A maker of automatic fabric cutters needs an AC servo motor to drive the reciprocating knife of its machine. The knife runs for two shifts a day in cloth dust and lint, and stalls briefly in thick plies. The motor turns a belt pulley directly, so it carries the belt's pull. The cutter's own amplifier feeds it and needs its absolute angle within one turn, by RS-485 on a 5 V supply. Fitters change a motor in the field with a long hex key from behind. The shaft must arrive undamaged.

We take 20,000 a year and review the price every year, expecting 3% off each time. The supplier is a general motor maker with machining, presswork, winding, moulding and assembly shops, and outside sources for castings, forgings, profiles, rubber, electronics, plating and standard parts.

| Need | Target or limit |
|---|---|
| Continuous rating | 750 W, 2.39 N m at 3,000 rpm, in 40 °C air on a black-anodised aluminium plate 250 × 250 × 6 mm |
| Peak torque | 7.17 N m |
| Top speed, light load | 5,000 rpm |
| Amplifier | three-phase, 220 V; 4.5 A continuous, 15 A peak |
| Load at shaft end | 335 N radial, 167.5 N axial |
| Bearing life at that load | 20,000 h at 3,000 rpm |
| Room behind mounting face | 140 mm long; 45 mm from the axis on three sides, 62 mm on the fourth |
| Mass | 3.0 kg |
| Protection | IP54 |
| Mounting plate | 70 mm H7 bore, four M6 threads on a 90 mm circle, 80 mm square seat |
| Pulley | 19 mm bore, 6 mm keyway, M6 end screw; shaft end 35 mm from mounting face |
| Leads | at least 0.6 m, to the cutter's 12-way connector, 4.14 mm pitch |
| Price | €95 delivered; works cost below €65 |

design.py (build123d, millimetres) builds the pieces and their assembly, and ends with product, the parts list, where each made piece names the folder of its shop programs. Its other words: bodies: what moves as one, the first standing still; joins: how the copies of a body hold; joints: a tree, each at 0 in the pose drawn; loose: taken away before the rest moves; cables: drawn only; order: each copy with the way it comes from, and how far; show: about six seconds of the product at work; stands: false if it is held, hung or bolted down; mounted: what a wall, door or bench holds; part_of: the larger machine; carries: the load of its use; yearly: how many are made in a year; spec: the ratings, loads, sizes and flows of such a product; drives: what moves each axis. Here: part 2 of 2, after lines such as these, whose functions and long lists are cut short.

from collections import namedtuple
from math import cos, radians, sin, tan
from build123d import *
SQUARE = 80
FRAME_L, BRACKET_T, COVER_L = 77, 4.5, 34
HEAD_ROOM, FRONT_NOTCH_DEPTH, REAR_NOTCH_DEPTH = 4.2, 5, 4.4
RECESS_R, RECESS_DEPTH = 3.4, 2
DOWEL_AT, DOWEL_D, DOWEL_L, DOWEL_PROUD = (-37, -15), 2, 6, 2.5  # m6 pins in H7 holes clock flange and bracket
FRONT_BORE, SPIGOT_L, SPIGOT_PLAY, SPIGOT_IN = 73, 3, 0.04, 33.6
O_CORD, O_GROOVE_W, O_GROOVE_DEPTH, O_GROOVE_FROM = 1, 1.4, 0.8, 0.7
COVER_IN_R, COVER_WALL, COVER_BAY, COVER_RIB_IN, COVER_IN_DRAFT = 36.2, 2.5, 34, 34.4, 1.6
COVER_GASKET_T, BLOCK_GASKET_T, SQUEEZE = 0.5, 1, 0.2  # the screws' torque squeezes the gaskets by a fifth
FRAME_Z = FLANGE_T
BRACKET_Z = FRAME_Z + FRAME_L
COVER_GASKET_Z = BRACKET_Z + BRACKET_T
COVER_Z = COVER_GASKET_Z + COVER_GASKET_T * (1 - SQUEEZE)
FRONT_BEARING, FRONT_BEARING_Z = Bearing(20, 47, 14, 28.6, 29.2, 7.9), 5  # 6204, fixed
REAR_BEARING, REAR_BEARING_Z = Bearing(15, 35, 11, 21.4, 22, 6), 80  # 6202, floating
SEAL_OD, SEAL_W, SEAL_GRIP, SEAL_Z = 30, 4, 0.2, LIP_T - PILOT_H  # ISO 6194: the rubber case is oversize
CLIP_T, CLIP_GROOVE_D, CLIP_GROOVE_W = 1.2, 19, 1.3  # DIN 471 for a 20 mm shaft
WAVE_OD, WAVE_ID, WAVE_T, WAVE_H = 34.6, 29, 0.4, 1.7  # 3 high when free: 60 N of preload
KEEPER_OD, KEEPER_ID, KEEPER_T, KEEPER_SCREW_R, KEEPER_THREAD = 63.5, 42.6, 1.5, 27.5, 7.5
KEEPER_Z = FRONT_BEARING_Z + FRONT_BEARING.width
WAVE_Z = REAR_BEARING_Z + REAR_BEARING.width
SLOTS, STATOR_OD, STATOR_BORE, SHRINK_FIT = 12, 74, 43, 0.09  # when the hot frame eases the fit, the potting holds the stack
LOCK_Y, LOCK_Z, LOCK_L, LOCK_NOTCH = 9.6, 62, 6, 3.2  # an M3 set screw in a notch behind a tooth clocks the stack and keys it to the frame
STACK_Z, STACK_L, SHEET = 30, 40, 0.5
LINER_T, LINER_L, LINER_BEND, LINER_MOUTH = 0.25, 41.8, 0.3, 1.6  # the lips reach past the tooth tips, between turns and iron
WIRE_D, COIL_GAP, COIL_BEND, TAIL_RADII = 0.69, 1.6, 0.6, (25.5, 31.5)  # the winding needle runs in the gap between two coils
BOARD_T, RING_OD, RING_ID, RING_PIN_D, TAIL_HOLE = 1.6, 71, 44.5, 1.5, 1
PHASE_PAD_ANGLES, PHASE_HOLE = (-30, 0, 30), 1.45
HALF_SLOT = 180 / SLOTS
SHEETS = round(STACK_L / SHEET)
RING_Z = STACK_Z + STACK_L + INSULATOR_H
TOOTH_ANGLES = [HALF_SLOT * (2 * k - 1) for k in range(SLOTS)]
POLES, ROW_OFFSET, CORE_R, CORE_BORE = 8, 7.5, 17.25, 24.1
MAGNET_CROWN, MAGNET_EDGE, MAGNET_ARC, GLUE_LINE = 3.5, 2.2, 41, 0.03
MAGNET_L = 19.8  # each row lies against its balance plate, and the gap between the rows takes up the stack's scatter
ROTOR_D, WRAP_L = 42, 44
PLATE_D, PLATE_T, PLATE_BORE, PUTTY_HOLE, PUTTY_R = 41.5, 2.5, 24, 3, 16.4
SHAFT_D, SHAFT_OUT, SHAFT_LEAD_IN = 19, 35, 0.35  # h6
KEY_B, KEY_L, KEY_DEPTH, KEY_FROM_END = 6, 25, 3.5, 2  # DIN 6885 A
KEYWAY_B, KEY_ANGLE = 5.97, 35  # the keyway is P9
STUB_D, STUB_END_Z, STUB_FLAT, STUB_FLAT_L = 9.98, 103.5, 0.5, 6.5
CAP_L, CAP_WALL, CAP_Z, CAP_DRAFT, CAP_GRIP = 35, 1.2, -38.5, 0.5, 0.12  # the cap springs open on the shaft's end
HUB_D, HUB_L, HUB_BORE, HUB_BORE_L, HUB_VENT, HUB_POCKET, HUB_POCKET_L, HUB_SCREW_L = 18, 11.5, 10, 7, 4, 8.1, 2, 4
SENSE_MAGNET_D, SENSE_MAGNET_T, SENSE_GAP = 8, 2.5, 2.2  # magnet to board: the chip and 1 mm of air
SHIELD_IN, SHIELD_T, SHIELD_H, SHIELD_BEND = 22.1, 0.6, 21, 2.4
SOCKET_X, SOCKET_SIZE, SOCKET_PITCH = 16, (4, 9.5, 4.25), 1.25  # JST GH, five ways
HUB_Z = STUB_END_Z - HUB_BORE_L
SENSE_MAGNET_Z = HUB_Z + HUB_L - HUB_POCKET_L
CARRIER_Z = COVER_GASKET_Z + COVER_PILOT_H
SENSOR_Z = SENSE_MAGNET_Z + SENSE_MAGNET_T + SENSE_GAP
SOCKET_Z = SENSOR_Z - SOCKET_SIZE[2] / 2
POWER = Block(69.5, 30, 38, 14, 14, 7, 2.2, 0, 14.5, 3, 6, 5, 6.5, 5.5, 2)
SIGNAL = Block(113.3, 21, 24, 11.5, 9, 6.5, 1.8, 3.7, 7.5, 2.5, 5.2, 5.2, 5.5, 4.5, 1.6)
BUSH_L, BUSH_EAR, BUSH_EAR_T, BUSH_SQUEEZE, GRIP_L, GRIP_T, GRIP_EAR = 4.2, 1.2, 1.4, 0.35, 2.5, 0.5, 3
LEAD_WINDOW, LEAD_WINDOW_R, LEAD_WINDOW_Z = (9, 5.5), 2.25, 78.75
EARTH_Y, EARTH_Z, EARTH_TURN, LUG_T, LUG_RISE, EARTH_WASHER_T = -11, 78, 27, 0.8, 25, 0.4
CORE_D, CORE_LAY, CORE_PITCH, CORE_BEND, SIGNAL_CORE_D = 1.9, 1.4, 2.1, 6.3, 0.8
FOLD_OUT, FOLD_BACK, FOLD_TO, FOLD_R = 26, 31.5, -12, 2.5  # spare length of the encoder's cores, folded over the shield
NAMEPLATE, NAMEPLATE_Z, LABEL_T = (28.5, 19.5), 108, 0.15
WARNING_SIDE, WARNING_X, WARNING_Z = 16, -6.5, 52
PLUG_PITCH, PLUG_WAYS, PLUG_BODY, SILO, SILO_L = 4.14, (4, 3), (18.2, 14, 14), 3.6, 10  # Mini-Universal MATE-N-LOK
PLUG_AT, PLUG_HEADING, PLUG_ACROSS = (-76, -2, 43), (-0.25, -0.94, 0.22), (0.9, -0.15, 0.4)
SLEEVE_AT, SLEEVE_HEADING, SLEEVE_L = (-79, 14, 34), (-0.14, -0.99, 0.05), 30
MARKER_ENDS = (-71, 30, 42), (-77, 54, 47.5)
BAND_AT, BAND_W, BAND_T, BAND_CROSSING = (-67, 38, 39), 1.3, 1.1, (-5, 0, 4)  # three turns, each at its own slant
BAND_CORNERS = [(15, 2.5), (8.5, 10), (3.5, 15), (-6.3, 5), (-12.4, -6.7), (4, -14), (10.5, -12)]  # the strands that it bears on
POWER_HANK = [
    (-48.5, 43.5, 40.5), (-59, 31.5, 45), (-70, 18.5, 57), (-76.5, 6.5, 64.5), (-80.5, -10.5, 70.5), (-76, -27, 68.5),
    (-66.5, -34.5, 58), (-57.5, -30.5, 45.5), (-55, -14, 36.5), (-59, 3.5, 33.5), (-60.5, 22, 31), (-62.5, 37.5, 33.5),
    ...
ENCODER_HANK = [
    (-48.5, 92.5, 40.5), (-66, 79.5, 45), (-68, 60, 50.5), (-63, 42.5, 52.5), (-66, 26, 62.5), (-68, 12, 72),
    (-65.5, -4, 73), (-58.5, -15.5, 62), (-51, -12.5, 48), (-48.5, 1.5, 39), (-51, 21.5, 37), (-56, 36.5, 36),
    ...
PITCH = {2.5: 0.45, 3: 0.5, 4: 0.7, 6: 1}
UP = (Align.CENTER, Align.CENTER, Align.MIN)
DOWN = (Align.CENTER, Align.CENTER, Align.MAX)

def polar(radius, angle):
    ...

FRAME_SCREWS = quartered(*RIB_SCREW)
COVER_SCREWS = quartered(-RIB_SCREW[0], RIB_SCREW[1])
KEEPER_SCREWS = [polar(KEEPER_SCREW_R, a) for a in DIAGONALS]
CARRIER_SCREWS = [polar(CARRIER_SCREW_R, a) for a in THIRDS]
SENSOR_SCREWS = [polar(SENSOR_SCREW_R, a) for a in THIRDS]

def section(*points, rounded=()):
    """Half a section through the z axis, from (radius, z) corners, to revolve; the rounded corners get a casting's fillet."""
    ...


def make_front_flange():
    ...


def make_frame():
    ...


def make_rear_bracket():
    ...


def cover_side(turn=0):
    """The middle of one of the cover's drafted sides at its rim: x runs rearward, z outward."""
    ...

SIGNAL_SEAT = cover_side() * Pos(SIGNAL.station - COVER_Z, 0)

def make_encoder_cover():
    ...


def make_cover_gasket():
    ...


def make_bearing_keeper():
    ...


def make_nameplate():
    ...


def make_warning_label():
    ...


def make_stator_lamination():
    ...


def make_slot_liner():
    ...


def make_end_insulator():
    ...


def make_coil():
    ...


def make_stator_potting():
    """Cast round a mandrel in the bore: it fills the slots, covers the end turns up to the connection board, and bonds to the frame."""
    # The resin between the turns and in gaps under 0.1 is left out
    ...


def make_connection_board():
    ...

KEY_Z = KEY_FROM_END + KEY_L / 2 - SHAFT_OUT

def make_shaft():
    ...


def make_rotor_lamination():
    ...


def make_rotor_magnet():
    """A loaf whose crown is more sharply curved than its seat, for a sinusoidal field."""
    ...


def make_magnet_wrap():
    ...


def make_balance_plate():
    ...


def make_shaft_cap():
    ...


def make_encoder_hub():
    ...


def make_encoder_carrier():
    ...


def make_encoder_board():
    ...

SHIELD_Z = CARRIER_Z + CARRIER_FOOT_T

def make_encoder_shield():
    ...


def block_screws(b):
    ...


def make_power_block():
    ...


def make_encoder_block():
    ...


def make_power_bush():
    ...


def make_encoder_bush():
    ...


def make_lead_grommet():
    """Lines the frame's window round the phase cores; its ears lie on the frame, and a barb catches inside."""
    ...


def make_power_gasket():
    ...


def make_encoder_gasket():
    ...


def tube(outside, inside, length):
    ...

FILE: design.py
def ball_track(b, play):
    """The room that the balls sweep."""
    with BuildPart() as track:
        with Locations((0, 0, b.width / 2)):
            Torus((b.bore + b.outside) / 4, b.ball_d / 2 + play)
    return track.part


def make_inner_ring(b):
    with BuildPart() as ring:
        add(tube(b.inner_ring, b.bore, b.width))
        add(ball_track(b, 0.02), mode=Mode.SUBTRACT)
    return ring.part


def make_outer_ring(b):
    """With its balls, cage and seals."""
    with BuildPart() as ring:
        add(tube(b.outside, b.outer_ring, b.width))
        chamfer(ring.edges().filter_by(GeomType.CIRCLE).group_by(SortBy.RADIUS)[-1], 0.3)
        add(ball_track(b, 0))
    return ring.part


def make_shaft_seal():
    """The air side lies on z = 0; the lip is drawn as it sits on the shaft."""
    r, out, w = FRONT_BEARING.bore / 2, (SEAL_OD + SEAL_GRIP) / 2, SEAL_W
    with BuildPart() as seal:
        revolve(section((out - 0.3, 0), (out, 0.4), (out, w - 0.4), (out - 0.3, w), (out - 1.3, w), (out - 1.3, 1.2), (r + 1.6, 1.2), (r + 1.6, w - 0.3),
                        (r + 0.8, w - 0.3), (r, 2.9), (r, 2.7), (r + 0.8, 1.1), (r + 0.9, 0)), Axis.Z)
    return seal.part


def make_o_ring(bore):
    with BuildPart() as ring:
        Torus((bore - O_CORD) / 2, O_CORD / 2)
    return ring.part


def make_circlip():
    inner, lug, back, gap, wide = CLIP_GROOVE_D / 2, 4, 2.6, 3.6, 4
    across = (gap + wide) / 2
    with BuildPart() as clip:
        with BuildSketch() as flat:
            with Locations((0, 0.2 * back)):
                Circle(inner + 0.8 * back)
            with Locations((-across, -0.6 * inner), (across, -0.6 * inner)):
                Rectangle(wide, inner + lug, align=(Align.CENTER, Align.MAX))
            Circle(inner + lug, mode=Mode.INTERSECT)
            Circle(inner, mode=Mode.SUBTRACT)
            Rectangle(gap, inner + 2 * lug, align=(Align.CENTER, Align.MAX), mode=Mode.SUBTRACT)
            fillet(flat.vertices(), 0.4)
            with Locations((-across, -10.9), (across, -10.9)):
                Circle(1, mode=Mode.SUBTRACT)  # for the pliers
        extrude(amount=CLIP_T)
    return clip.part


def make_wave_washer():
    wave = (WAVE_H - WAVE_T) / 2
    rims = [Edge.make_spline([(*polar(d / 2, a), wave + wave * cos(radians(3 * a))) for a in range(0, 360, 10)], periodic=True) for d in (WAVE_ID, WAVE_OD)]
    with BuildPart() as washer:
        extrude(Face.make_surface_from_curves(*rims), amount=WAVE_T, dir=(0, 0, 1))
    return washer.part


def make_key():
    with BuildPart() as key:
        with BuildSketch():
            SlotOverall(KEY_L, KEY_B)
        extrude(amount=KEY_B)
        chamfer(key.edges().filter_by(Plane.XY), 0.3)
    return key.part


def make_pin(d, length):
    with BuildPart() as pin:
        Cylinder(d / 2, length, align=UP)
        chamfer(pin.edges().filter_by(GeomType.CIRCLE), 0.2)
    return pin.part


def make_screw(d, length, head_d, head_h, edge, hexagon=0):
    """A machine screw with a hexagon socket, or else a cross recess."""
    with BuildPart() as screw:
        Cylinder(head_d / 2, head_h, align=UP)
        fillet(screw.edges().sort_by(Axis.Z)[-1], edge)
        Cylinder(d / 2, length, align=DOWN)
        chamfer(screw.edges().sort_by(Axis.Z)[0], 0.12 * d)
        with BuildSketch(Plane.XY.offset(head_h)):
            if hexagon:
                RegularPolygon(hexagon / 2, 6, major_radius=False)
            else:
                Rectangle(0.9 * d, 0.22 * d)
                Rectangle(0.22 * d, 0.9 * d)
        extrude(amount=-0.55 * head_h, mode=Mode.SUBTRACT)
    return screw.part


def make_set_screw(length):
    with BuildPart() as screw:
        Cylinder(3 / 2, length, align=DOWN)
        chamfer(screw.edges().sort_by(Axis.Z)[0], 0.36)
        with BuildSketch():
            RegularPolygon(1.5 / 2, 6, major_radius=False)
        extrude(amount=-1.6, mode=Mode.SUBTRACT)
    return screw.part


def make_grip_ring(b):
    """Pinched onto the jacket; its ears span more than the block's notch, so a pull ends at the block."""
    with BuildPart() as ring:
        with BuildSketch():
            Circle(b.lead_d / 2 + GRIP_T)
            SlotOverall(b.lead_d + 2 * GRIP_EAR, 4 * GRIP_T)
            Circle(b.lead_d / 2, mode=Mode.SUBTRACT)
            SlotOverall(b.lead_d + 2 * (GRIP_EAR - GRIP_T), 2 * GRIP_T, mode=Mode.SUBTRACT)
        extrude(amount=GRIP_L)
    return ring.part


def make_earth_washer():
    with BuildPart() as washer:
        with BuildSketch():
            Circle(3)
            Circle(1.6, mode=Mode.SUBTRACT)
            with PolarLocations(3, 9):
                Rectangle(1.4, 0.3, mode=Mode.SUBTRACT)
        extrude(amount=EARTH_WASHER_T)
    return washer.part


LUG_BARREL = Pos(4, 0, 1.65) * Rot(0, 90 - LUG_RISE, 0)


def make_earth_lug():
    """The barrel is bent up from the palm, toward the lead."""
    with BuildPart() as lug:
        with BuildSketch():
            Circle(2.75)
            Rectangle(5, 2.4, align=(Align.MIN, Align.CENTER))
            Circle(1.6, mode=Mode.SUBTRACT)
        extrude(amount=LUG_T)
        with Locations(LUG_BARREL):
            add(tube(3.2, CORE_D + 0.1, 4.5))
    return lug.part


def make_board_socket():
    """The mouth faces +x."""
    with BuildPart() as socket:
        Box(*SOCKET_SIZE, align=UP)
        with Locations((0.5, 0, SOCKET_SIZE[2] / 2)):
            Box(3, 7.5, 3, mode=Mode.SUBTRACT)
    return socket.part


def make_board_plug():
    with BuildPart() as plug:
        Box(5.5, 7.5, 3, align=(Align.MIN, Align.CENTER, Align.CENTER))
        with BuildSketch(Plane.YZ.offset(5.5)):
            with GridLocations(SOCKET_PITCH, 0, 5, 1):
                Circle(0.5)
        extrude(amount=-2, mode=Mode.SUBTRACT)
    return plug.part


def make_plug_housing():
    """Wires enter at z = 0. One row of silos has its corners cut, as the key."""
    # The latch is left off
    body = PLUG_BODY[2]
    ways = GridLocations(PLUG_PITCH, PLUG_PITCH, *PLUG_WAYS)
    with BuildPart() as plug:
        with BuildSketch():
            RectangleRounded(*PLUG_BODY[:2], 0.6)
        extrude(amount=body)
        with BuildSketch(Plane.XY.offset(body)) as silos:
            with ways:
                Rectangle(SILO, SILO)
            chamfer(silos.vertices().group_by(Axis.Y)[0], 0.7)
        extrude(amount=SILO_L)
        with ways:
            Cylinder(1.6, body - 2, align=UP, mode=Mode.SUBTRACT)
            Cylinder(1.1, body + SILO_L, align=UP, mode=Mode.SUBTRACT)
            with Locations((0, 0, body + 1)):
                Cylinder(1.45, SILO_L, align=UP, mode=Mode.SUBTRACT)
    return plug.part


def make_plug_contact():
    """Crimp barrel, stop, waist, locking lance and pin, as it lies in the housing."""
    neck = PLUG_BODY[2] - 2
    with BuildPart() as contact:
        revolve(section((1, 3), (1.4, 3), (1.4, neck), (1.05, neck), (1.05, neck + 3), (1.4, neck + 3), (0.65, neck + 5.5), (0.65, neck + 10), (0, neck + 10.6), (0, 7), (1, 7)), Axis.Z)
    return contact.part


LEAD_OFFSETS = (SIGNAL.lead_d / 2 + 0.25, -POWER.lead_d / 2 - 0.05)  # the two leads side by side in the sleeve


def make_end_sleeve():
    with BuildPart() as sleeve:
        for more, mode in ((0.7, Mode.ADD), (0.1, Mode.SUBTRACT)):
            with BuildSketch() as pair:
                with BuildLine():
                    for x, b in zip(LEAD_OFFSETS, (POWER, SIGNAL)):
                        CenterArc((x, 0), b.lead_d / 2 + more, 0, 360)
                make_hull()
            extrude(amount=-SLEEVE_L, dir=(0, 0, 1), mode=mode)
    return sleeve.part


def make_lead_marker():
    return tube(POWER.lead_d + 1, POWER.lead_d + 0.1, MARKER_RUN.length)


def make_hank_band():
    with BuildPart() as turn:
        with BuildSketch():
            Polygon(*BAND_CORNERS, align=None)
            offset(amount=POWER.lead_d / 2 + BAND_T)
        with BuildSketch(mode=Mode.PRIVATE) as hank_section:
            Polygon(*BAND_CORNERS, align=None)
            offset(amount=POWER.lead_d / 2)
        extrude(amount=BAND_W / 2, both=True)
        extrude(hank_section.sketch, amount=BAND_W, both=True, mode=Mode.SUBTRACT)
    with BuildPart() as band:
        for k, slant in enumerate(BAND_CROSSING, -1):
            with Locations(Location((0.15 * k, 0.1 * k, 0.8 * k), (0, slant, 0))):
                add(turn.part)
    return band.part


# ---------------------------------------------------------------- Places

MOTOR = Plane((0, 0, SQUARE / 2), x_dir=(-1, 0, 0), z_dir=(0, 1, 0)).location
ROTOR = MOTOR * Rot(0, 0, KEY_ANGLE)
FLIP = Rot(180, 0, 0)
OUTWARD = Plane((0, 0, 0), x_dir=(0, 0, 1), z_dir=(1, 0, 0)).location  # z toward the cable side, x rearward
POWER_BASE = MOTOR * Pos(SQUARE / 2, 0, POWER.station) * OUTWARD
SIGNAL_BASE = MOTOR * Pos(0, 0, COVER_Z) * SIGNAL_SEAT
SEATED = Pos(0, 0, BLOCK_GASKET_T * (1 - SQUEEZE))
EARTH = MOTOR * Pos(SQUARE / 2, EARTH_Y, EARTH_Z) * OUTWARD * Rot(0, 0, 180 + EARTH_TURN)
SENSOR = MOTOR * Pos(0, 0, SENSOR_Z + BOARD_T) * FLIP
BOARD_PLUG = MOTOR * Pos(SOCKET_X - 1, 0, SOCKET_Z)
PLUG = Plane(PLUG_AT, x_dir=Vector(PLUG_HEADING).cross(Vector(PLUG_ACROSS)).cross(Vector(PLUG_HEADING)), z_dir=PLUG_HEADING).location
SLEEVE = Plane(SLEEVE_AT, x_dir=Vector(SLEEVE_HEADING).cross(Vector(0, 0, 1)), z_dir=SLEEVE_HEADING).location
MARKER_RUN = Vector(MARKER_ENDS[1]) - Vector(MARKER_ENDS[0])
POWER_WAYS = {"red": (0, 0), "blue": (0, 1), "yellow": (0, 2), "black": (1, 1)}  # column and row in the plug
SIGNAL_WAYS = {"red": (3, 0), "black": (3, 1), "blue": (3, 2), "white": (2, 2), "grey": (2, 0)}


def station(z, x=0, y=0):
    return MOTOR * Pos(x, y, z)


def exit_of(base, b):
    """Where a lead leaves its block, on the gasket: z runs into the block, y away from the housing."""
    return base * SEATED * Plane.YZ.offset(-b.length / 2).location


def way_of(column, row):
    return PLUG * Pos((column - (PLUG_WAYS[0] - 1) / 2) * PLUG_PITCH, (row - (PLUG_WAYS[1] - 1) / 2) * PLUG_PITCH)


def spot(place, at=(0, 0, 0), toward=(0, 0, 1)):
    """A cable's point and direction, given in a place's own coordinates."""
    return ["housing", list((place * Pos(at)).position), list(heading(place, toward))]


def heading(place, toward=(0, 0, 1)):
    return ((place * Pos(toward)).position - place.position).normalized()


def hank(first, points, last):
    """A lead from its block through the hank to the sleeve; at each point it heads midway between the chords from and to its neighbours, and straight through the marker."""
    line = [Vector(p) for p in (first[-1][1], *points, last[0][1])]
    chords = [((b - a).normalized() + (c - b).normalized()).normalized() for a, b, c in zip(line, line[1:], line[2:])]
    return [*first, *[["housing", list(p), list(MARKER_RUN.normalized() if p in MARKER_ENDS else d)] for p, d in zip(points, chords)], *last]


def jacket(base, b, points, side):
    out = exit_of(base, b)
    first = [spot(out, (0, b.lead_h, z), (0, 0, -1)) for z in (BUSH_L + GRIP_L + 0.5, -1)]
    return {"d": b.lead_d, "finish": "black rubber", "through": hank(first, points, [spot(SLEEVE, (side, 0, z)) for z in (-SLEEVE_L, 0)])}


def laid(lead, across, u, v):
    """The way of a core that lies (u, v) off its jacket's middle; across is the direction of u where the jacket starts."""
    spots = []
    for body, at, toward in lead["through"]:
        along = Vector(toward)
        across = (across - along * across.dot(along)).normalized()
        spots.append([body, list(Vector(at) + across * u + across.cross(along) * v), toward])
    return spots


def core(d, colour, way, *through):
    """A wire that ends in its contact in the plug."""
    return {"d": d, "finish": f"{colour} plastic", "through": [*through, spot(way_of(*way)), spot(way_of(*way), (0, 0, 6.5))]}


def bends(corners, radius):
    """Where a wire enters and leaves each square corner of its way."""
    spots, corners = [], [Vector(c) for c in corners]
    for before, corner, after in zip(corners, corners[1:], corners[2:]):
        into, out = (corner - before).normalized(), (after - corner).normalized()
        spots += [spot(MOTOR, corner - into * radius, into), spot(MOTOR, corner + out * radius, out)]
    return spots


def power_lead():
    """The jacket, and in it U, V and W from the connection board and the earth from its lug."""
    lead, across = jacket(POWER_BASE, POWER, POWER_HANK, LEAD_OFFSETS[0]), heading(exit_of(POWER_BASE, POWER), (1, 0, 0))
    x, z = SQUARE / 2 + BLOCK_GASKET_T + POWER.lead_h + 0.8, RING_Z + BOARD_T + CORE_D / 2 + 0.05
    starts = [[spot(MOTOR, (*polar(TAIL_RADII[0], angle), z), (*polar(1, -2 * angle), 0)), spot(MOTOR, (STATOR_OD / 2 - 1, y, z), (1, 0, 0)),
               *bends([(0, y, z), (x, y, z), (x, y, 0)], CORE_BEND)] for angle, y in zip(PHASE_PAD_ANGLES, (-CORE_PITCH, 0, CORE_PITCH))]
    starts.append([spot(EARTH * LUG_BARREL, (0, 0, depth)) for depth in (1.5, 4.5)])
    return [lead, *[core(CORE_D, colour, way, *start, *laid(lead, across, *polar(CORE_LAY, 90 * k)))
                    for k, ((colour, way), start) in enumerate(zip(POWER_WAYS.items(), starts))]]


def encoder_lead():
    """The jacket, and in it 5 V, 0 V, the data pair and the screen. Their fold opens as the cover lifts, so that the board's plug can be reached."""
    lead, out = jacket(SIGNAL_BASE, SIGNAL, ENCODER_HANK, LEAD_OFFSETS[1]), exit_of(SIGNAL_BASE, SIGNAL)
    room, turn = SIGNAL_CORE_D / 2 + 0.15, BUSH_L + GRIP_L + 4
    low, high, hole = SHIELD_Z + SHIELD_H + SHIELD_T + room, COVER_Z + COVER_L - COVER_WALL - room, SIGNAL.station - SIGNAL.length / 2 + turn
    fold = [(SOCKET_X, SOCKET_Z), (FOLD_OUT, SOCKET_Z), (FOLD_OUT, low), (FOLD_TO, low), (FOLD_TO, high), (FOLD_BACK, high), (FOLD_BACK, hole), (SQUARE / 2, hole)]
    return [lead, *[core(SIGNAL_CORE_D, colour, way, spot(BOARD_PLUG, (4, k * SOCKET_PITCH, 0), (1, 0, 0)), *bends([(x, k * SOCKET_PITCH, z) for x, z in fold], FOLD_R),
                         spot(out, (-k * SIGNAL_CORE_D, 1, turn), (0, 1, 0)), *laid(lead, heading(out, (1, 0, 0)), -k * SIGNAL_CORE_D, 0))
                    for k, (colour, way) in enumerate(reversed(SIGNAL_WAYS.items()), -2)]]  # the board faces the magnet, so its pin 1 lies at +y


if __name__ == "__main__":
    stator_sheet, rotor_sheet, magnet = make_stator_lamination(), make_rotor_lamination(), make_rotor_magnet()
    insulator, liner, coil, plate = make_end_insulator(), make_slot_liner(), make_coil(), make_balance_plate()
    dowel, contact = make_pin(DOWEL_D, DOWEL_L), make_plug_contact()
    frame_screw, cover_screw = make_screw(4, 14, 7, 4, 0.4, 3), make_screw(3, 40, 5.6, 2.4, 1.2)
    keeper_screw, carrier_screw = make_screw(3, 8, 5.7, 1.65, 1.4, 2), make_screw(3, 8, 5.6, 2.4, 1.2)
    sensor_screw, earth_screw = make_screw(2.2, 6.5, 4.2, 1.8, 0.8), make_screw(3, 5, 5.6, 2.4, 1.2)
    power_screw, signal_screw = make_screw(3, 10, 5.5, 3, 0.3, 2.5), make_screw(2.5, 10, 4.5, 2.5, 0.25, 2)
    middle, o_ring_z = STACK_Z + STACK_L / 2, O_GROOVE_FROM + O_GROOVE_W / 2
    power_exit, signal_exit = exit_of(POWER_BASE, POWER), exit_of(SIGNAL_BASE, SIGNAL)
    assembly = Compound(children=[
        MOTOR * make_front_flange(),  # Front flange-1
        station(FRAME_Z) * make_frame(),  # Frame-1
        station(BRACKET_Z) * make_rear_bracket(),  # Rear bracket-1
        station(COVER_GASKET_Z) * make_cover_gasket(),  # Cover gasket-1
        station(COVER_Z) * make_encoder_cover(),  # Encoder cover-1
        *[station(FRONT_NOTCH_DEPTH, x, y) * FLIP * frame_screw for x, y in FRAME_SCREWS],  # Frame screw
        *[station(COVER_GASKET_Z, x, y) * frame_screw for x, y in FRAME_SCREWS],  # Frame screw
        *[station(COVER_Z + COVER_L - RECESS_DEPTH, x, y) * cover_screw for x, y in COVER_SCREWS],  # Cover screw
        *[station(z, *DOWEL_AT) * dowel for z in (FRAME_Z - DOWEL_PROUD, BRACKET_Z + DOWEL_PROUD - DOWEL_L)],  # Dowel
        station(FRAME_Z + o_ring_z) * make_o_ring(FRONT_BORE),  # Front O-ring-1
        station(BRACKET_Z - o_ring_z) * make_o_ring(STATOR_OD),  # Rear O-ring-1
        station(SEAL_Z) * make_shaft_seal(),  # Shaft seal-1
        station(FRONT_BEARING_Z) * make_outer_ring(FRONT_BEARING),  # Front bearing outer ring-1
        station(REAR_BEARING_Z) * make_outer_ring(REAR_BEARING),  # Rear bearing outer ring-1
        station(KEEPER_Z) * make_bearing_keeper(),  # Bearing keeper-1
        *[station(KEEPER_Z + KEEPER_T, x, y) * keeper_screw for x, y in KEEPER_SCREWS],  # Keeper screw
        station(WAVE_Z) * make_wave_washer(),  # Wave washer-1
        *[station(STACK_Z + k * SHEET) * stator_sheet for k in range(SHEETS)],  # Stator lamination
        *[place * insulator for place in (station(STACK_Z) * FLIP, station(STACK_Z + STACK_L))],  # End insulator
        *[station(middle - LINER_L / 2) * Rot(0, 0, a + HALF_SLOT) * liner for a in TOOTH_ANGLES],  # Slot liner
        *[station(middle) * Rot(0, 0, a) * coil for a in TOOTH_ANGLES],  # Coil
        station(RING_Z) * make_connection_board(),  # Connection board-1
        MOTOR * make_stator_potting(),  # Stator potting-1
        station(LOCK_Z, SQUARE / 2, LOCK_Y) * OUTWARD * make_set_screw(LOCK_L),  # Stator lock screw-1
        ROTOR * make_shaft(),  # Shaft-1
        ROTOR * Pos(SHAFT_D / 2 - KEY_DEPTH, 0, KEY_Z) * OUTWARD * make_key(),  # Key-1
        ROTOR * Pos(0, 0, FRONT_BEARING_Z - CLIP_T) * make_circlip(),  # Circlip-1
        ROTOR * Pos(0, 0, FRONT_BEARING_Z) * make_inner_ring(FRONT_BEARING),  # Front bearing inner ring-1
        ROTOR * Pos(0, 0, REAR_BEARING_Z) * make_inner_ring(REAR_BEARING),  # Rear bearing inner ring-1
        *[ROTOR * Pos(0, 0, z) * plate for z in (STACK_Z - PLATE_T, STACK_Z + STACK_L)],  # Balance plate
        *[ROTOR * Pos(0, 0, STACK_Z + k * SHEET) * rotor_sheet for k in range(SHEETS // 2)],  # Rotor lamination
        *[ROTOR * Pos(0, 0, middle + (k + 1) * SHEET) * FLIP * rotor_sheet for k in range(SHEETS // 2)],  # Rotor lamination
        *[ROTOR * Pos(0, 0, z) * Rot(0, 0, turn * ROW_OFFSET / 2 + k * 360 / POLES) * magnet for z, turn in ((STACK_Z, 1), (STACK_Z + STACK_L - MAGNET_L, -1)) for k in range(POLES)],  # Rotor magnet
        ROTOR * Pos(0, 0, middle - WRAP_L / 2) * make_magnet_wrap(),  # Magnet wrap-1
        ROTOR * Pos(0, 0, CAP_Z) * make_shaft_cap(),  # Shaft cap-1
        ROTOR * Pos(0, 0, HUB_Z) * make_encoder_hub(),  # Encoder hub-1
        ROTOR * Pos(STUB_D / 2 - STUB_FLAT + HUB_SCREW_L, 0, HUB_Z + HUB_BORE_L / 2) * OUTWARD * make_set_screw(HUB_SCREW_L),  # Hub set screw-1
        ROTOR * Pos(0, 0, SENSE_MAGNET_Z) * make_pin(SENSE_MAGNET_D, SENSE_MAGNET_T),  # Encoder magnet-1
        station(CARRIER_Z) * make_encoder_carrier(),  # Encoder carrier-1
        SENSOR * make_encoder_board(),  # Encoder board-1
        *[station(SENSOR_Z + BOARD_T, x, y) * sensor_screw for x, y in SENSOR_SCREWS],  # Board screw
        SENSOR * Pos(SOCKET_X, 0, BOARD_T) * make_board_socket(),  # Board socket-1
        BOARD_PLUG * make_board_plug(),  # Board plug-1
        station(SHIELD_Z) * make_encoder_shield(),  # Encoder shield-1
        *[station(SHIELD_Z + SHIELD_T, x, y) * carrier_screw for x, y in CARRIER_SCREWS],  # Carrier screw
        station(LEAD_WINDOW_Z, SQUARE / 2) * OUTWARD * Rot(0, 0, 90) * make_lead_grommet(),  # Lead grommet-1
        EARTH * make_earth_lug(),  # Earth lug-1
        EARTH * Pos(0, 0, LUG_T) * make_earth_washer(),  # Earth washer-1
        EARTH * Pos(0, 0, LUG_T + EARTH_WASHER_T) * earth_screw,  # Earth screw-1
        POWER_BASE * make_power_gasket(),  # Power gasket-1
        POWER_BASE * SEATED * make_power_block(),  # Power block-1
        power_exit * make_power_bush(),  # Power bush-1
        power_exit * Pos(0, POWER.lead_h, BUSH_L) * make_grip_ring(POWER),  # Power grip ring-1
        *[POWER_BASE * SEATED * Pos(x, y, POWER.seat_h) * power_screw for x, y in block_screws(POWER)],  # Power block screw
        SIGNAL_BASE * make_encoder_gasket(),  # Encoder gasket-1
        SIGNAL_BASE * SEATED * make_encoder_block(),  # Encoder block-1
        signal_exit * make_encoder_bush(),  # Encoder bush-1
        signal_exit * Pos(0, SIGNAL.lead_h, BUSH_L) * make_grip_ring(SIGNAL),  # Encoder grip ring-1
        *[SIGNAL_BASE * SEATED * Pos(x, y, SIGNAL.seat_h) * signal_screw for x, y in block_screws(SIGNAL)],  # Encoder block screw
        station(COVER_Z) * cover_side(90) * Pos(NAMEPLATE_Z - COVER_Z, 0) * Rot(0, 0, 90) * make_nameplate(),  # Nameplate-1
        station(WARNING_Z, WARNING_X, SQUARE / 2) * Rot(-90, 0, 0) * make_warning_label(),  # Warning label-1
        PLUG * make_plug_housing(),  # Plug housing-1
        *[way_of(*way) * contact for way in (*POWER_WAYS.values(), *SIGNAL_WAYS.values())],  # Plug contact
        SLEEVE * make_end_sleeve(),  # End sleeve-1
        Plane(MARKER_ENDS[0], z_dir=MARKER_RUN).location * make_lead_marker(),  # Lead marker-1
        Plane(BAND_AT, x_dir=(1, 0, 0), z_dir=(0, -1, 0)).location * make_hank_band(),  # Hank band-1
    ])


def copies(name, count, first=1):
    return [f"{name}-{k}" for k in range(first, first + count)]


def made(name, material, finish, **more):
    return {name: {"folder": name.lower().replace(" ", "_"), "material": material, "finish": finish, **more}}


def bought(name, sold_as, **more):
    return {name: {"bought": sold_as, **more}}


def put(names, way=None, travel=None, **more):
    step = {"put": [names] if isinstance(names, str) else names, **more}
    return step | {"from": list(way), "travel": travel} if way is not None else step


FRONT, REAR, SIDE, TOP = (0, -1, 0), (0, 1, 0), (-1, 0, 0), (0, 0, 1)
KEY_SIDE, SIGNAL_SIDE = heading(ROTOR, (1, 0, 0)), heading(SIGNAL_BASE)
STATOR_SHEETS, ROTOR_SHEETS = copies("Stator lamination", SHEETS), copies("Rotor lamination", SHEETS)
MAGNETS, COILS, LINERS, CONTACTS = copies("Rotor magnet", 2 * POLES), copies("Coil", SLOTS), copies("Slot liner", SLOTS), copies("Plug contact", 9)

product = {
    "name": "AC servo motor for a knife drive, 80 mm frame, 750 W",
    "yearly": 20000,
    "part_of": "automatic fabric cutter",
    "pieces": {
        **made("Front flange", "aluminium A380", "aluminium"),
        **made("Frame", "aluminium 6063-T6", "black anodised"),
        **made("Rear bracket", "aluminium A380", "aluminium"),
        **made("Encoder cover", "aluminium A380", "aluminium"),
        **made("Cover gasket", "silicone", "black rubber"),
        **made("Bearing keeper", "steel DC01", "zinc steel"),
        **made("Stator lamination", "electrical steel M400-50A", "grey steel"),
        **made("Rotor lamination", "electrical steel M400-50A", "grey steel"),
        **made("End insulator", "PBT-GF30 V0", "green plastic"),
        **made("Slot liner", "PET", "white plastic"),  # a class F laminate on polyester film
        **made("Connection board", "FR4", "green plastic"),
        **made("Shaft", "steel C45", "bright steel"),
        **made("Balance plate", "brass C260", "brass"),
        **made("Shaft cap", "LDPE", "clear", flexible=True),
        **made("Encoder hub", "aluminium 6061-T6", "aluminium"),
        **made("Encoder carrier", "PBT-GF30", "black plastic"),
        **made("Encoder board", "FR4", "green plastic"),
        **made("Encoder shield", "steel DC01", "zinc steel"),
        **made("Power block", "PBT-GF30 V0", "black plastic"),
        **made("Encoder block", "PBT-GF30 V0", "black plastic"),
        **made("Power bush", "silicone", "black rubber"),
        **made("Encoder bush", "silicone", "black rubber"),
        **made("Lead grommet", "silicone", "black rubber"),
        **made("Power gasket", "silicone", "black rubber"),
        **made("Encoder gasket", "silicone", "black rubber"),
        **made("Nameplate", "PET", "white plastic"),
        **made("Warning label", "PET", "yellow plastic"),
        **bought("Coil", "enamelled copper wire 0.69 mm, class F, 6.7 m for 58 turns", material="copper", finish="copper", grams=22.4),  # the turns are drawn as one solid
        **bought("Stator potting", "thermally conductive epoxy potting resin, class F, 1 W/m K", material="epoxy", finish="black plastic", grams=65),
        **bought("Rotor magnet", f"NdFeB N45SH arc magnet 13.6 x {MAGNET_CROWN} x {MAGNET_L}", material="NdFeB", finish="nickel", grams=6.1),
        **bought("Magnet wrap", "resin-impregnated glass banding tape 0.25 mm", material="glass fibre", finish="#d9c9a0 plastic", grams=2.5),
        **bought("Encoder magnet", "NdFeB N35SH disc magnet 8 x 2.5, magnetised across its diameter", material="NdFeB", finish="nickel", grams=0.9),
        # Both bearings are the motor grade for 150 C: 2RS with polyacrylate seals, filled with urea grease on synthetic oil
        **bought("Front bearing inner ring", "BEARING 6204"),
        **bought("Front bearing outer ring", "BEARING 6204"),
        **bought("Rear bearing inner ring", "BEARING 6202"),
        **bought("Rear bearing outer ring", "BEARING 6202"),
        **bought("Shaft seal", "rotary shaft seal 20 x 30 x 4, springless, FKM", material="rubber FKM", finish="black rubber", grams=3),
        **bought("Front O-ring", "ORING 71x1", material="rubber FKM"),
        **bought("Rear O-ring", "ORING 72x1", material="rubber FKM"),
        **bought("Circlip", "shaft circlip DIN 471 20 x 1.2, groove 19 x 1.3", material="spring steel", finish="blackened spring steel", grams=1.3, flexible=True),
        **bought("Wave washer", "wave spring washer for bearing 6202, 34.6 x 29 x 0.4, 60 N", material="spring steel", finish="bright steel", grams=0.9, flexible=True),
        **bought("Key", "parallel key DIN6885 A 6 x 6 x 25, steel C45", material="steel C45", finish="bright steel", grams=6.7),
        **bought("Dowel", "ISO2338 2x6"),
        **bought("Frame screw", "ISO4762 M4x14", finish="blackened steel"),
        **bought("Cover screw", "pan head screw DIN 7985 M3 x 40", material="steel", finish="blackened steel", grams=2.3,
                 threads=[{"male": True, "d": 3, "pitch": PITCH[3], "from": [0, 0, 0], "to": [0, 0, -40]}]),
        **bought("Keeper screw", "ISO7380 M3x8"),
        **bought("Carrier screw", "ISO7045 M3x8"),
        **bought("Board screw", "TAPPING 2.2x6.5"),
        **bought("Hub set screw", "ISO4026 M3x4"),
        **bought("Stator lock screw", "ISO4026 M3x6"),
        **bought("Earth washer", "serrated lock washer DIN 6798 A 3.2", material="spring steel", finish="zinc steel", grams=0.05),
        **bought("Earth screw", "ISO7045 M3x5"),
        **bought("Power block screw", "ISO4762 M3x10", finish="blackened steel"),
        **bought("Encoder block screw", "ISO4762 M2.5x10", finish="blackened steel"),
        **bought("Earth lug", "bare ring terminal 0.75 mm2, M3", material="copper, tinned", finish="tin", grams=0.4),
        **bought("Power grip ring", "two-ear clamp for 6.5 mm cable", material="stainless steel 304", finish="bright steel", grams=0.4),
        **bought("Encoder grip ring", "two-ear clamp for 5.5 mm cable", material="stainless steel 304", finish="bright steel", grams=0.3),
        **bought("Board socket", "JST GH connector, 5 ways, 1 A, socket and plug", material="PA6", finish="#efe9d8 plastic", grams=0.2),
        **bought("Board plug", "JST GH connector, 5 ways, 1 A, socket and plug", material="PA6", finish="#efe9d8 plastic", grams=0.1),
        **bought("Plug housing", "Mini-Universal MATE-N-LOK plug, 12 ways, 600 V 9.5 A, with pin contacts", material="PA6", finish="#efe9d8 plastic", grams=3.5),
        **bought("Plug contact", "Mini-Universal MATE-N-LOK plug, 12 ways, 600 V 9.5 A, with pin contacts", material="brass", finish="tin", grams=0.2),
        **bought("End sleeve", "heat-shrink tube 12/6", material="polyolefin", finish="black plastic", grams=0.7),
        **bought("Lead marker", "cable marker sleeve, 6.6 mm bore", material="PVC", finish="white plastic", grams=0.3),
        **bought("Hank band", "rubber band 1.3 x 1.1, laid in three turns", material="rubber NR", finish="#d9a21b rubber", grams=0.4),  # its turns are drawn as rings
    },

    "bodies": {
        "housing": ["Front flange-1"],
        "rotor": ["Shaft-1", "Key-1", "Circlip-1", "Front bearing inner ring-1", "Rear bearing inner ring-1", *copies("Balance plate", 2), *ROTOR_SHEETS, *MAGNETS,
                  "Magnet wrap-1", "Encoder hub-1", "Hub set screw-1", "Encoder magnet-1"],
        "cap": ["Shaft cap-1"],
    },
    # Every screw in metal but the earth's is set with locking compound, which also seals the tapped holes under the blocks; it has no join here
    "joins": [
        *[[sheet, "Frame-1", "press"] for sheet in STATOR_SHEETS],  # shrunk in
        # The potting resin bonds frame, laminations, insulators, liners and coils into one; each is listed with a neighbour or two
        ["Stator potting-1", "Frame-1", "glue"], ["Stator potting-1", "End insulator-1", "glue"],
        ["End insulator-1", STATOR_SHEETS[0], "glue"], ["End insulator-2", STATOR_SHEETS[-1], "glue"],
        *[[coil, "End insulator-2", "glue"] for coil in COILS],
        *[[liner, coil, "glue"] for liner, coil in zip(LINERS, COILS)],
        *[[coil, "Connection board-1", "solder"] for coil in COILS],
        *[[dowel, "Frame-1", "press"] for dowel in copies("Dowel", 2)],
        ["Shaft seal-1", "Front flange-1", "press"], ["Lead grommet-1", "Frame-1", "press"],
        *[[part, "Shaft-1", "press"] for part in ("Front bearing inner ring-1", "Rear bearing inner ring-1", "Balance plate-1", "Balance plate-2", "Key-1")],
        *[[sheet, "Shaft-1", "glue"] for sheet in ROTOR_SHEETS],  # retaining compound, besides the tab
        # Each magnet is glued to the forty laminations under it and to the plate at its end; only the plate is listed
        *[[magnet, f"Balance plate-{k // POLES + 1}", "glue"] for k, magnet in enumerate(MAGNETS)],
        *[["Magnet wrap-1", plate, "glue"] for plate in copies("Balance plate", 2)],  # its resin bonds to the magnets too
        ["Encoder magnet-1", "Encoder hub-1", "glue"],
        ["Board socket-1", "Encoder board-1", "solder"],
        ["Power bush-1", "Power block-1", "clamp"], ["Encoder bush-1", "Encoder block-1", "clamp"],  # squeezed as the block is screwed down
        ["Nameplate-1", "Encoder cover-1", "glue"], ["Warning label-1", "Frame-1", "glue"],
        ["Hank band-1", "Lead marker-1", "tie"],  # it is stretched round the whole hank
    ],
    "joints": [
        {"name": "shaft", "type": "hinge", "on": "housing", "moves": "rotor", "at": [0, FRONT_BEARING_Z, SQUARE / 2], "axis": REAR},
        {"name": "cap", "type": "slide", "on": "rotor", "moves": "cap", "at": [0, CAP_Z, SQUARE / 2], "axis": FRONT, "range": [0, 45], "loose": True},
    ],
    # 0.65 N m/A when hot and 40 V at 1,000 rpm; the speed is the rated 3,000 rpm, and 220 V reaches 5,000 at light load.
    # The rated torque is continuous in air of 40 C, on the usual test plate of black-anodised aluminium, 250 x 250 x 6.
    # All twelve coils and sixteen magnets drive; one of each is named
    "drives": [{"joint": "shaft", "by": ["Coil-1", "Rotor magnet-1"], "rated": 2.39, "peak": 7.17, "speed": 18000, "brake": False}],
    # Rails, both from the cutter's amplifier through the 12-way plug; the amplifier also holds the overload trip and the stop circuit:
    #   motor, three phases at 220 V, 3.9 A rated and 13 A peak: power lead, 4 x 0.75 mm2, ETFE cores; red U, blue V and yellow W to the connection board, black to the earth lug
    #   encoder, 5 V and 0.1 A: encoder lead; red 5 V, black 0 V, blue and white the RS-485 pair, grey the screen, in that order to pins 1 to 5 of the encoder board's socket
    # There is no brake and no fan. The cores are drawn untwisted and without their stripped ends, and the screen as its drain wire
    "cables": [*power_lead(), *encoder_lead()],
    "order": [
        {"group": "stator", "steps": [
            put(STATOR_SHEETS[0]),
            *[put(sheet, REAR, 5) for sheet in STATOR_SHEETS[1:]],
            put("End insulator-1", FRONT, 10), put("End insulator-2", REAR, 10),
            put(LINERS, REAR, 55),
            put(COILS, in_place="wound"),
            put("Connection board-1", REAR, 10),
        ]},
        {"group": "wound frame", "steps": [
            put("Frame-1"), put("@stator", REAR, 70), put("Stator lock screw-1", SIDE, 10), put("Dowel-1", FRONT, 10), put("Dowel-2", REAR, 10),
            put("Lead grommet-1", SIDE, 8),  # the phase cores are soldered to the board now, through the frame's open end
            put("Stator potting-1", in_place="poured"),  # under vacuum, from the front end
            put("Earth lug-1", SIDE, 8), put("Earth washer-1", SIDE, 8), put("Earth screw-1", SIDE, 10),
            # Bushes, grip rings, marker and sleeve are threaded on their leads and come with them
            put("Power gasket-1", SIDE, 10), put("Power bush-1", SIDE, 14), put("Power grip ring-1", SIDE, 14),
            put("Power block-1", SIDE, 16), put(copies("Power block screw", 2), SIDE, 22),
        ]},
        {"group": "rotor", "steps": [
            put("Shaft-1"), put("Balance plate-1", REAR, 80),
            *[put(sheet, REAR, 80) for sheet in ROTOR_SHEETS],
            put("Balance plate-2", REAR, 40),
            *[put(magnet, heading(ROTOR, (*polar(1, (1 - k // POLES * 2) * ROW_OFFSET / 2 + k * 360 / POLES), 0)), 10) for k, magnet in enumerate(MAGNETS)],
            put("Magnet wrap-1", in_place="wound"),
            put(["Front bearing inner ring-1", "Front bearing outer ring-1"], FRONT, 60), put("Circlip-1", FRONT, 45),
            put(["Rear bearing inner ring-1", "Rear bearing outer ring-1"], REAR, 30),
        ]},
        {"group": "cover", "steps": [
            put("Encoder cover-1"), put("Encoder gasket-1", SIGNAL_SIDE, 5), put("Encoder bush-1", SIGNAL_SIDE, 12), put("Encoder grip ring-1", SIGNAL_SIDE, 12),
            put("Encoder block-1", SIGNAL_SIDE, 15), put(copies("Encoder block screw", 2), SIGNAL_SIDE, 20),
        ]},
        {"group": "encoder", "steps": [
            # The plug is on the lead, and is pushed home through the shield's window just before the cover closes
            put("Encoder board-1"), put(["Board socket-1", "Board plug-1"], FRONT, 10), put("Encoder carrier-1", FRONT, 25), put(copies("Board screw", 3), REAR, 12),
        ]},
        put("Front flange-1"), put("Shaft seal-1", REAR, 25), put("Front O-ring-1", REAR, 15),
        put("@rotor", REAR, 60), put("Bearing keeper-1", REAR, 90), put(copies("Keeper screw", 4), REAR, 15),
        put("@wound frame", REAR, 110), put(copies("Frame screw", 4), FRONT, 20),
        {"group": "bracket", "steps": [put("Rear bracket-1"), put("Rear O-ring-1", FRONT, 10), put("Wave washer-1", FRONT, 20)]},
        put("@bracket", REAR, 30), put(copies("Frame screw", 4, 5), REAR, 20),
        put("Encoder hub-1", REAR, 12), put("Hub set screw-1", KEY_SIDE, 8), put("Encoder magnet-1", REAR, 6),
        put("@encoder", REAR, 25), put("Encoder shield-1", REAR, 25), put(copies("Carrier screw", 3), REAR, 12),  # the sensor is centred before these are tight
        put("Cover gasket-1", REAR, 30), put("@cover", REAR, 35), put(copies("Cover screw", 4), REAR, 45),
        put("Lead marker-1", SIDE, 20), put("End sleeve-1", SIDE, 20), put(["Plug housing-1", *CONTACTS], SIDE, 20), put("Hank band-1", in_place="wound"),
        put("Nameplate-1", TOP, 5), put("Warning label-1", TOP, 5),
        put("Key-1", KEY_SIDE, 8), put("Shaft cap-1", FRONT, 40),
    ],
    "show": [
        {"move": {"cap": 45}, "seconds": 1},
        {"move": {"shaft": 180}, "seconds": 1},
        {"move": {"shaft": -90}, "seconds": 1},
        {"move": {"shaft": 1440}, "seconds": 3, "steady": True},
    ],
    "carries": [{"on": ["Shaft-1"], "newtons": 335}],
    "stands": False,
    "mounted": ["Front flange-1"],
    "spec": {
        "grams": 2600,
        "volts": 220, "watts": 750, "ip": 54,  # three phases from the amplifier, never straight from the mains; the watts are at the shaft
        "mates": [["Front flange-1", "PCD 90"]],
        "loads": [{"on": "Shaft-1", "newtons": 167.5, "way": REAR, "at": [0, -SHAFT_OUT, SQUARE / 2]}, {"joint": "shaft", "newton_metres": 7.17}],
    },
}
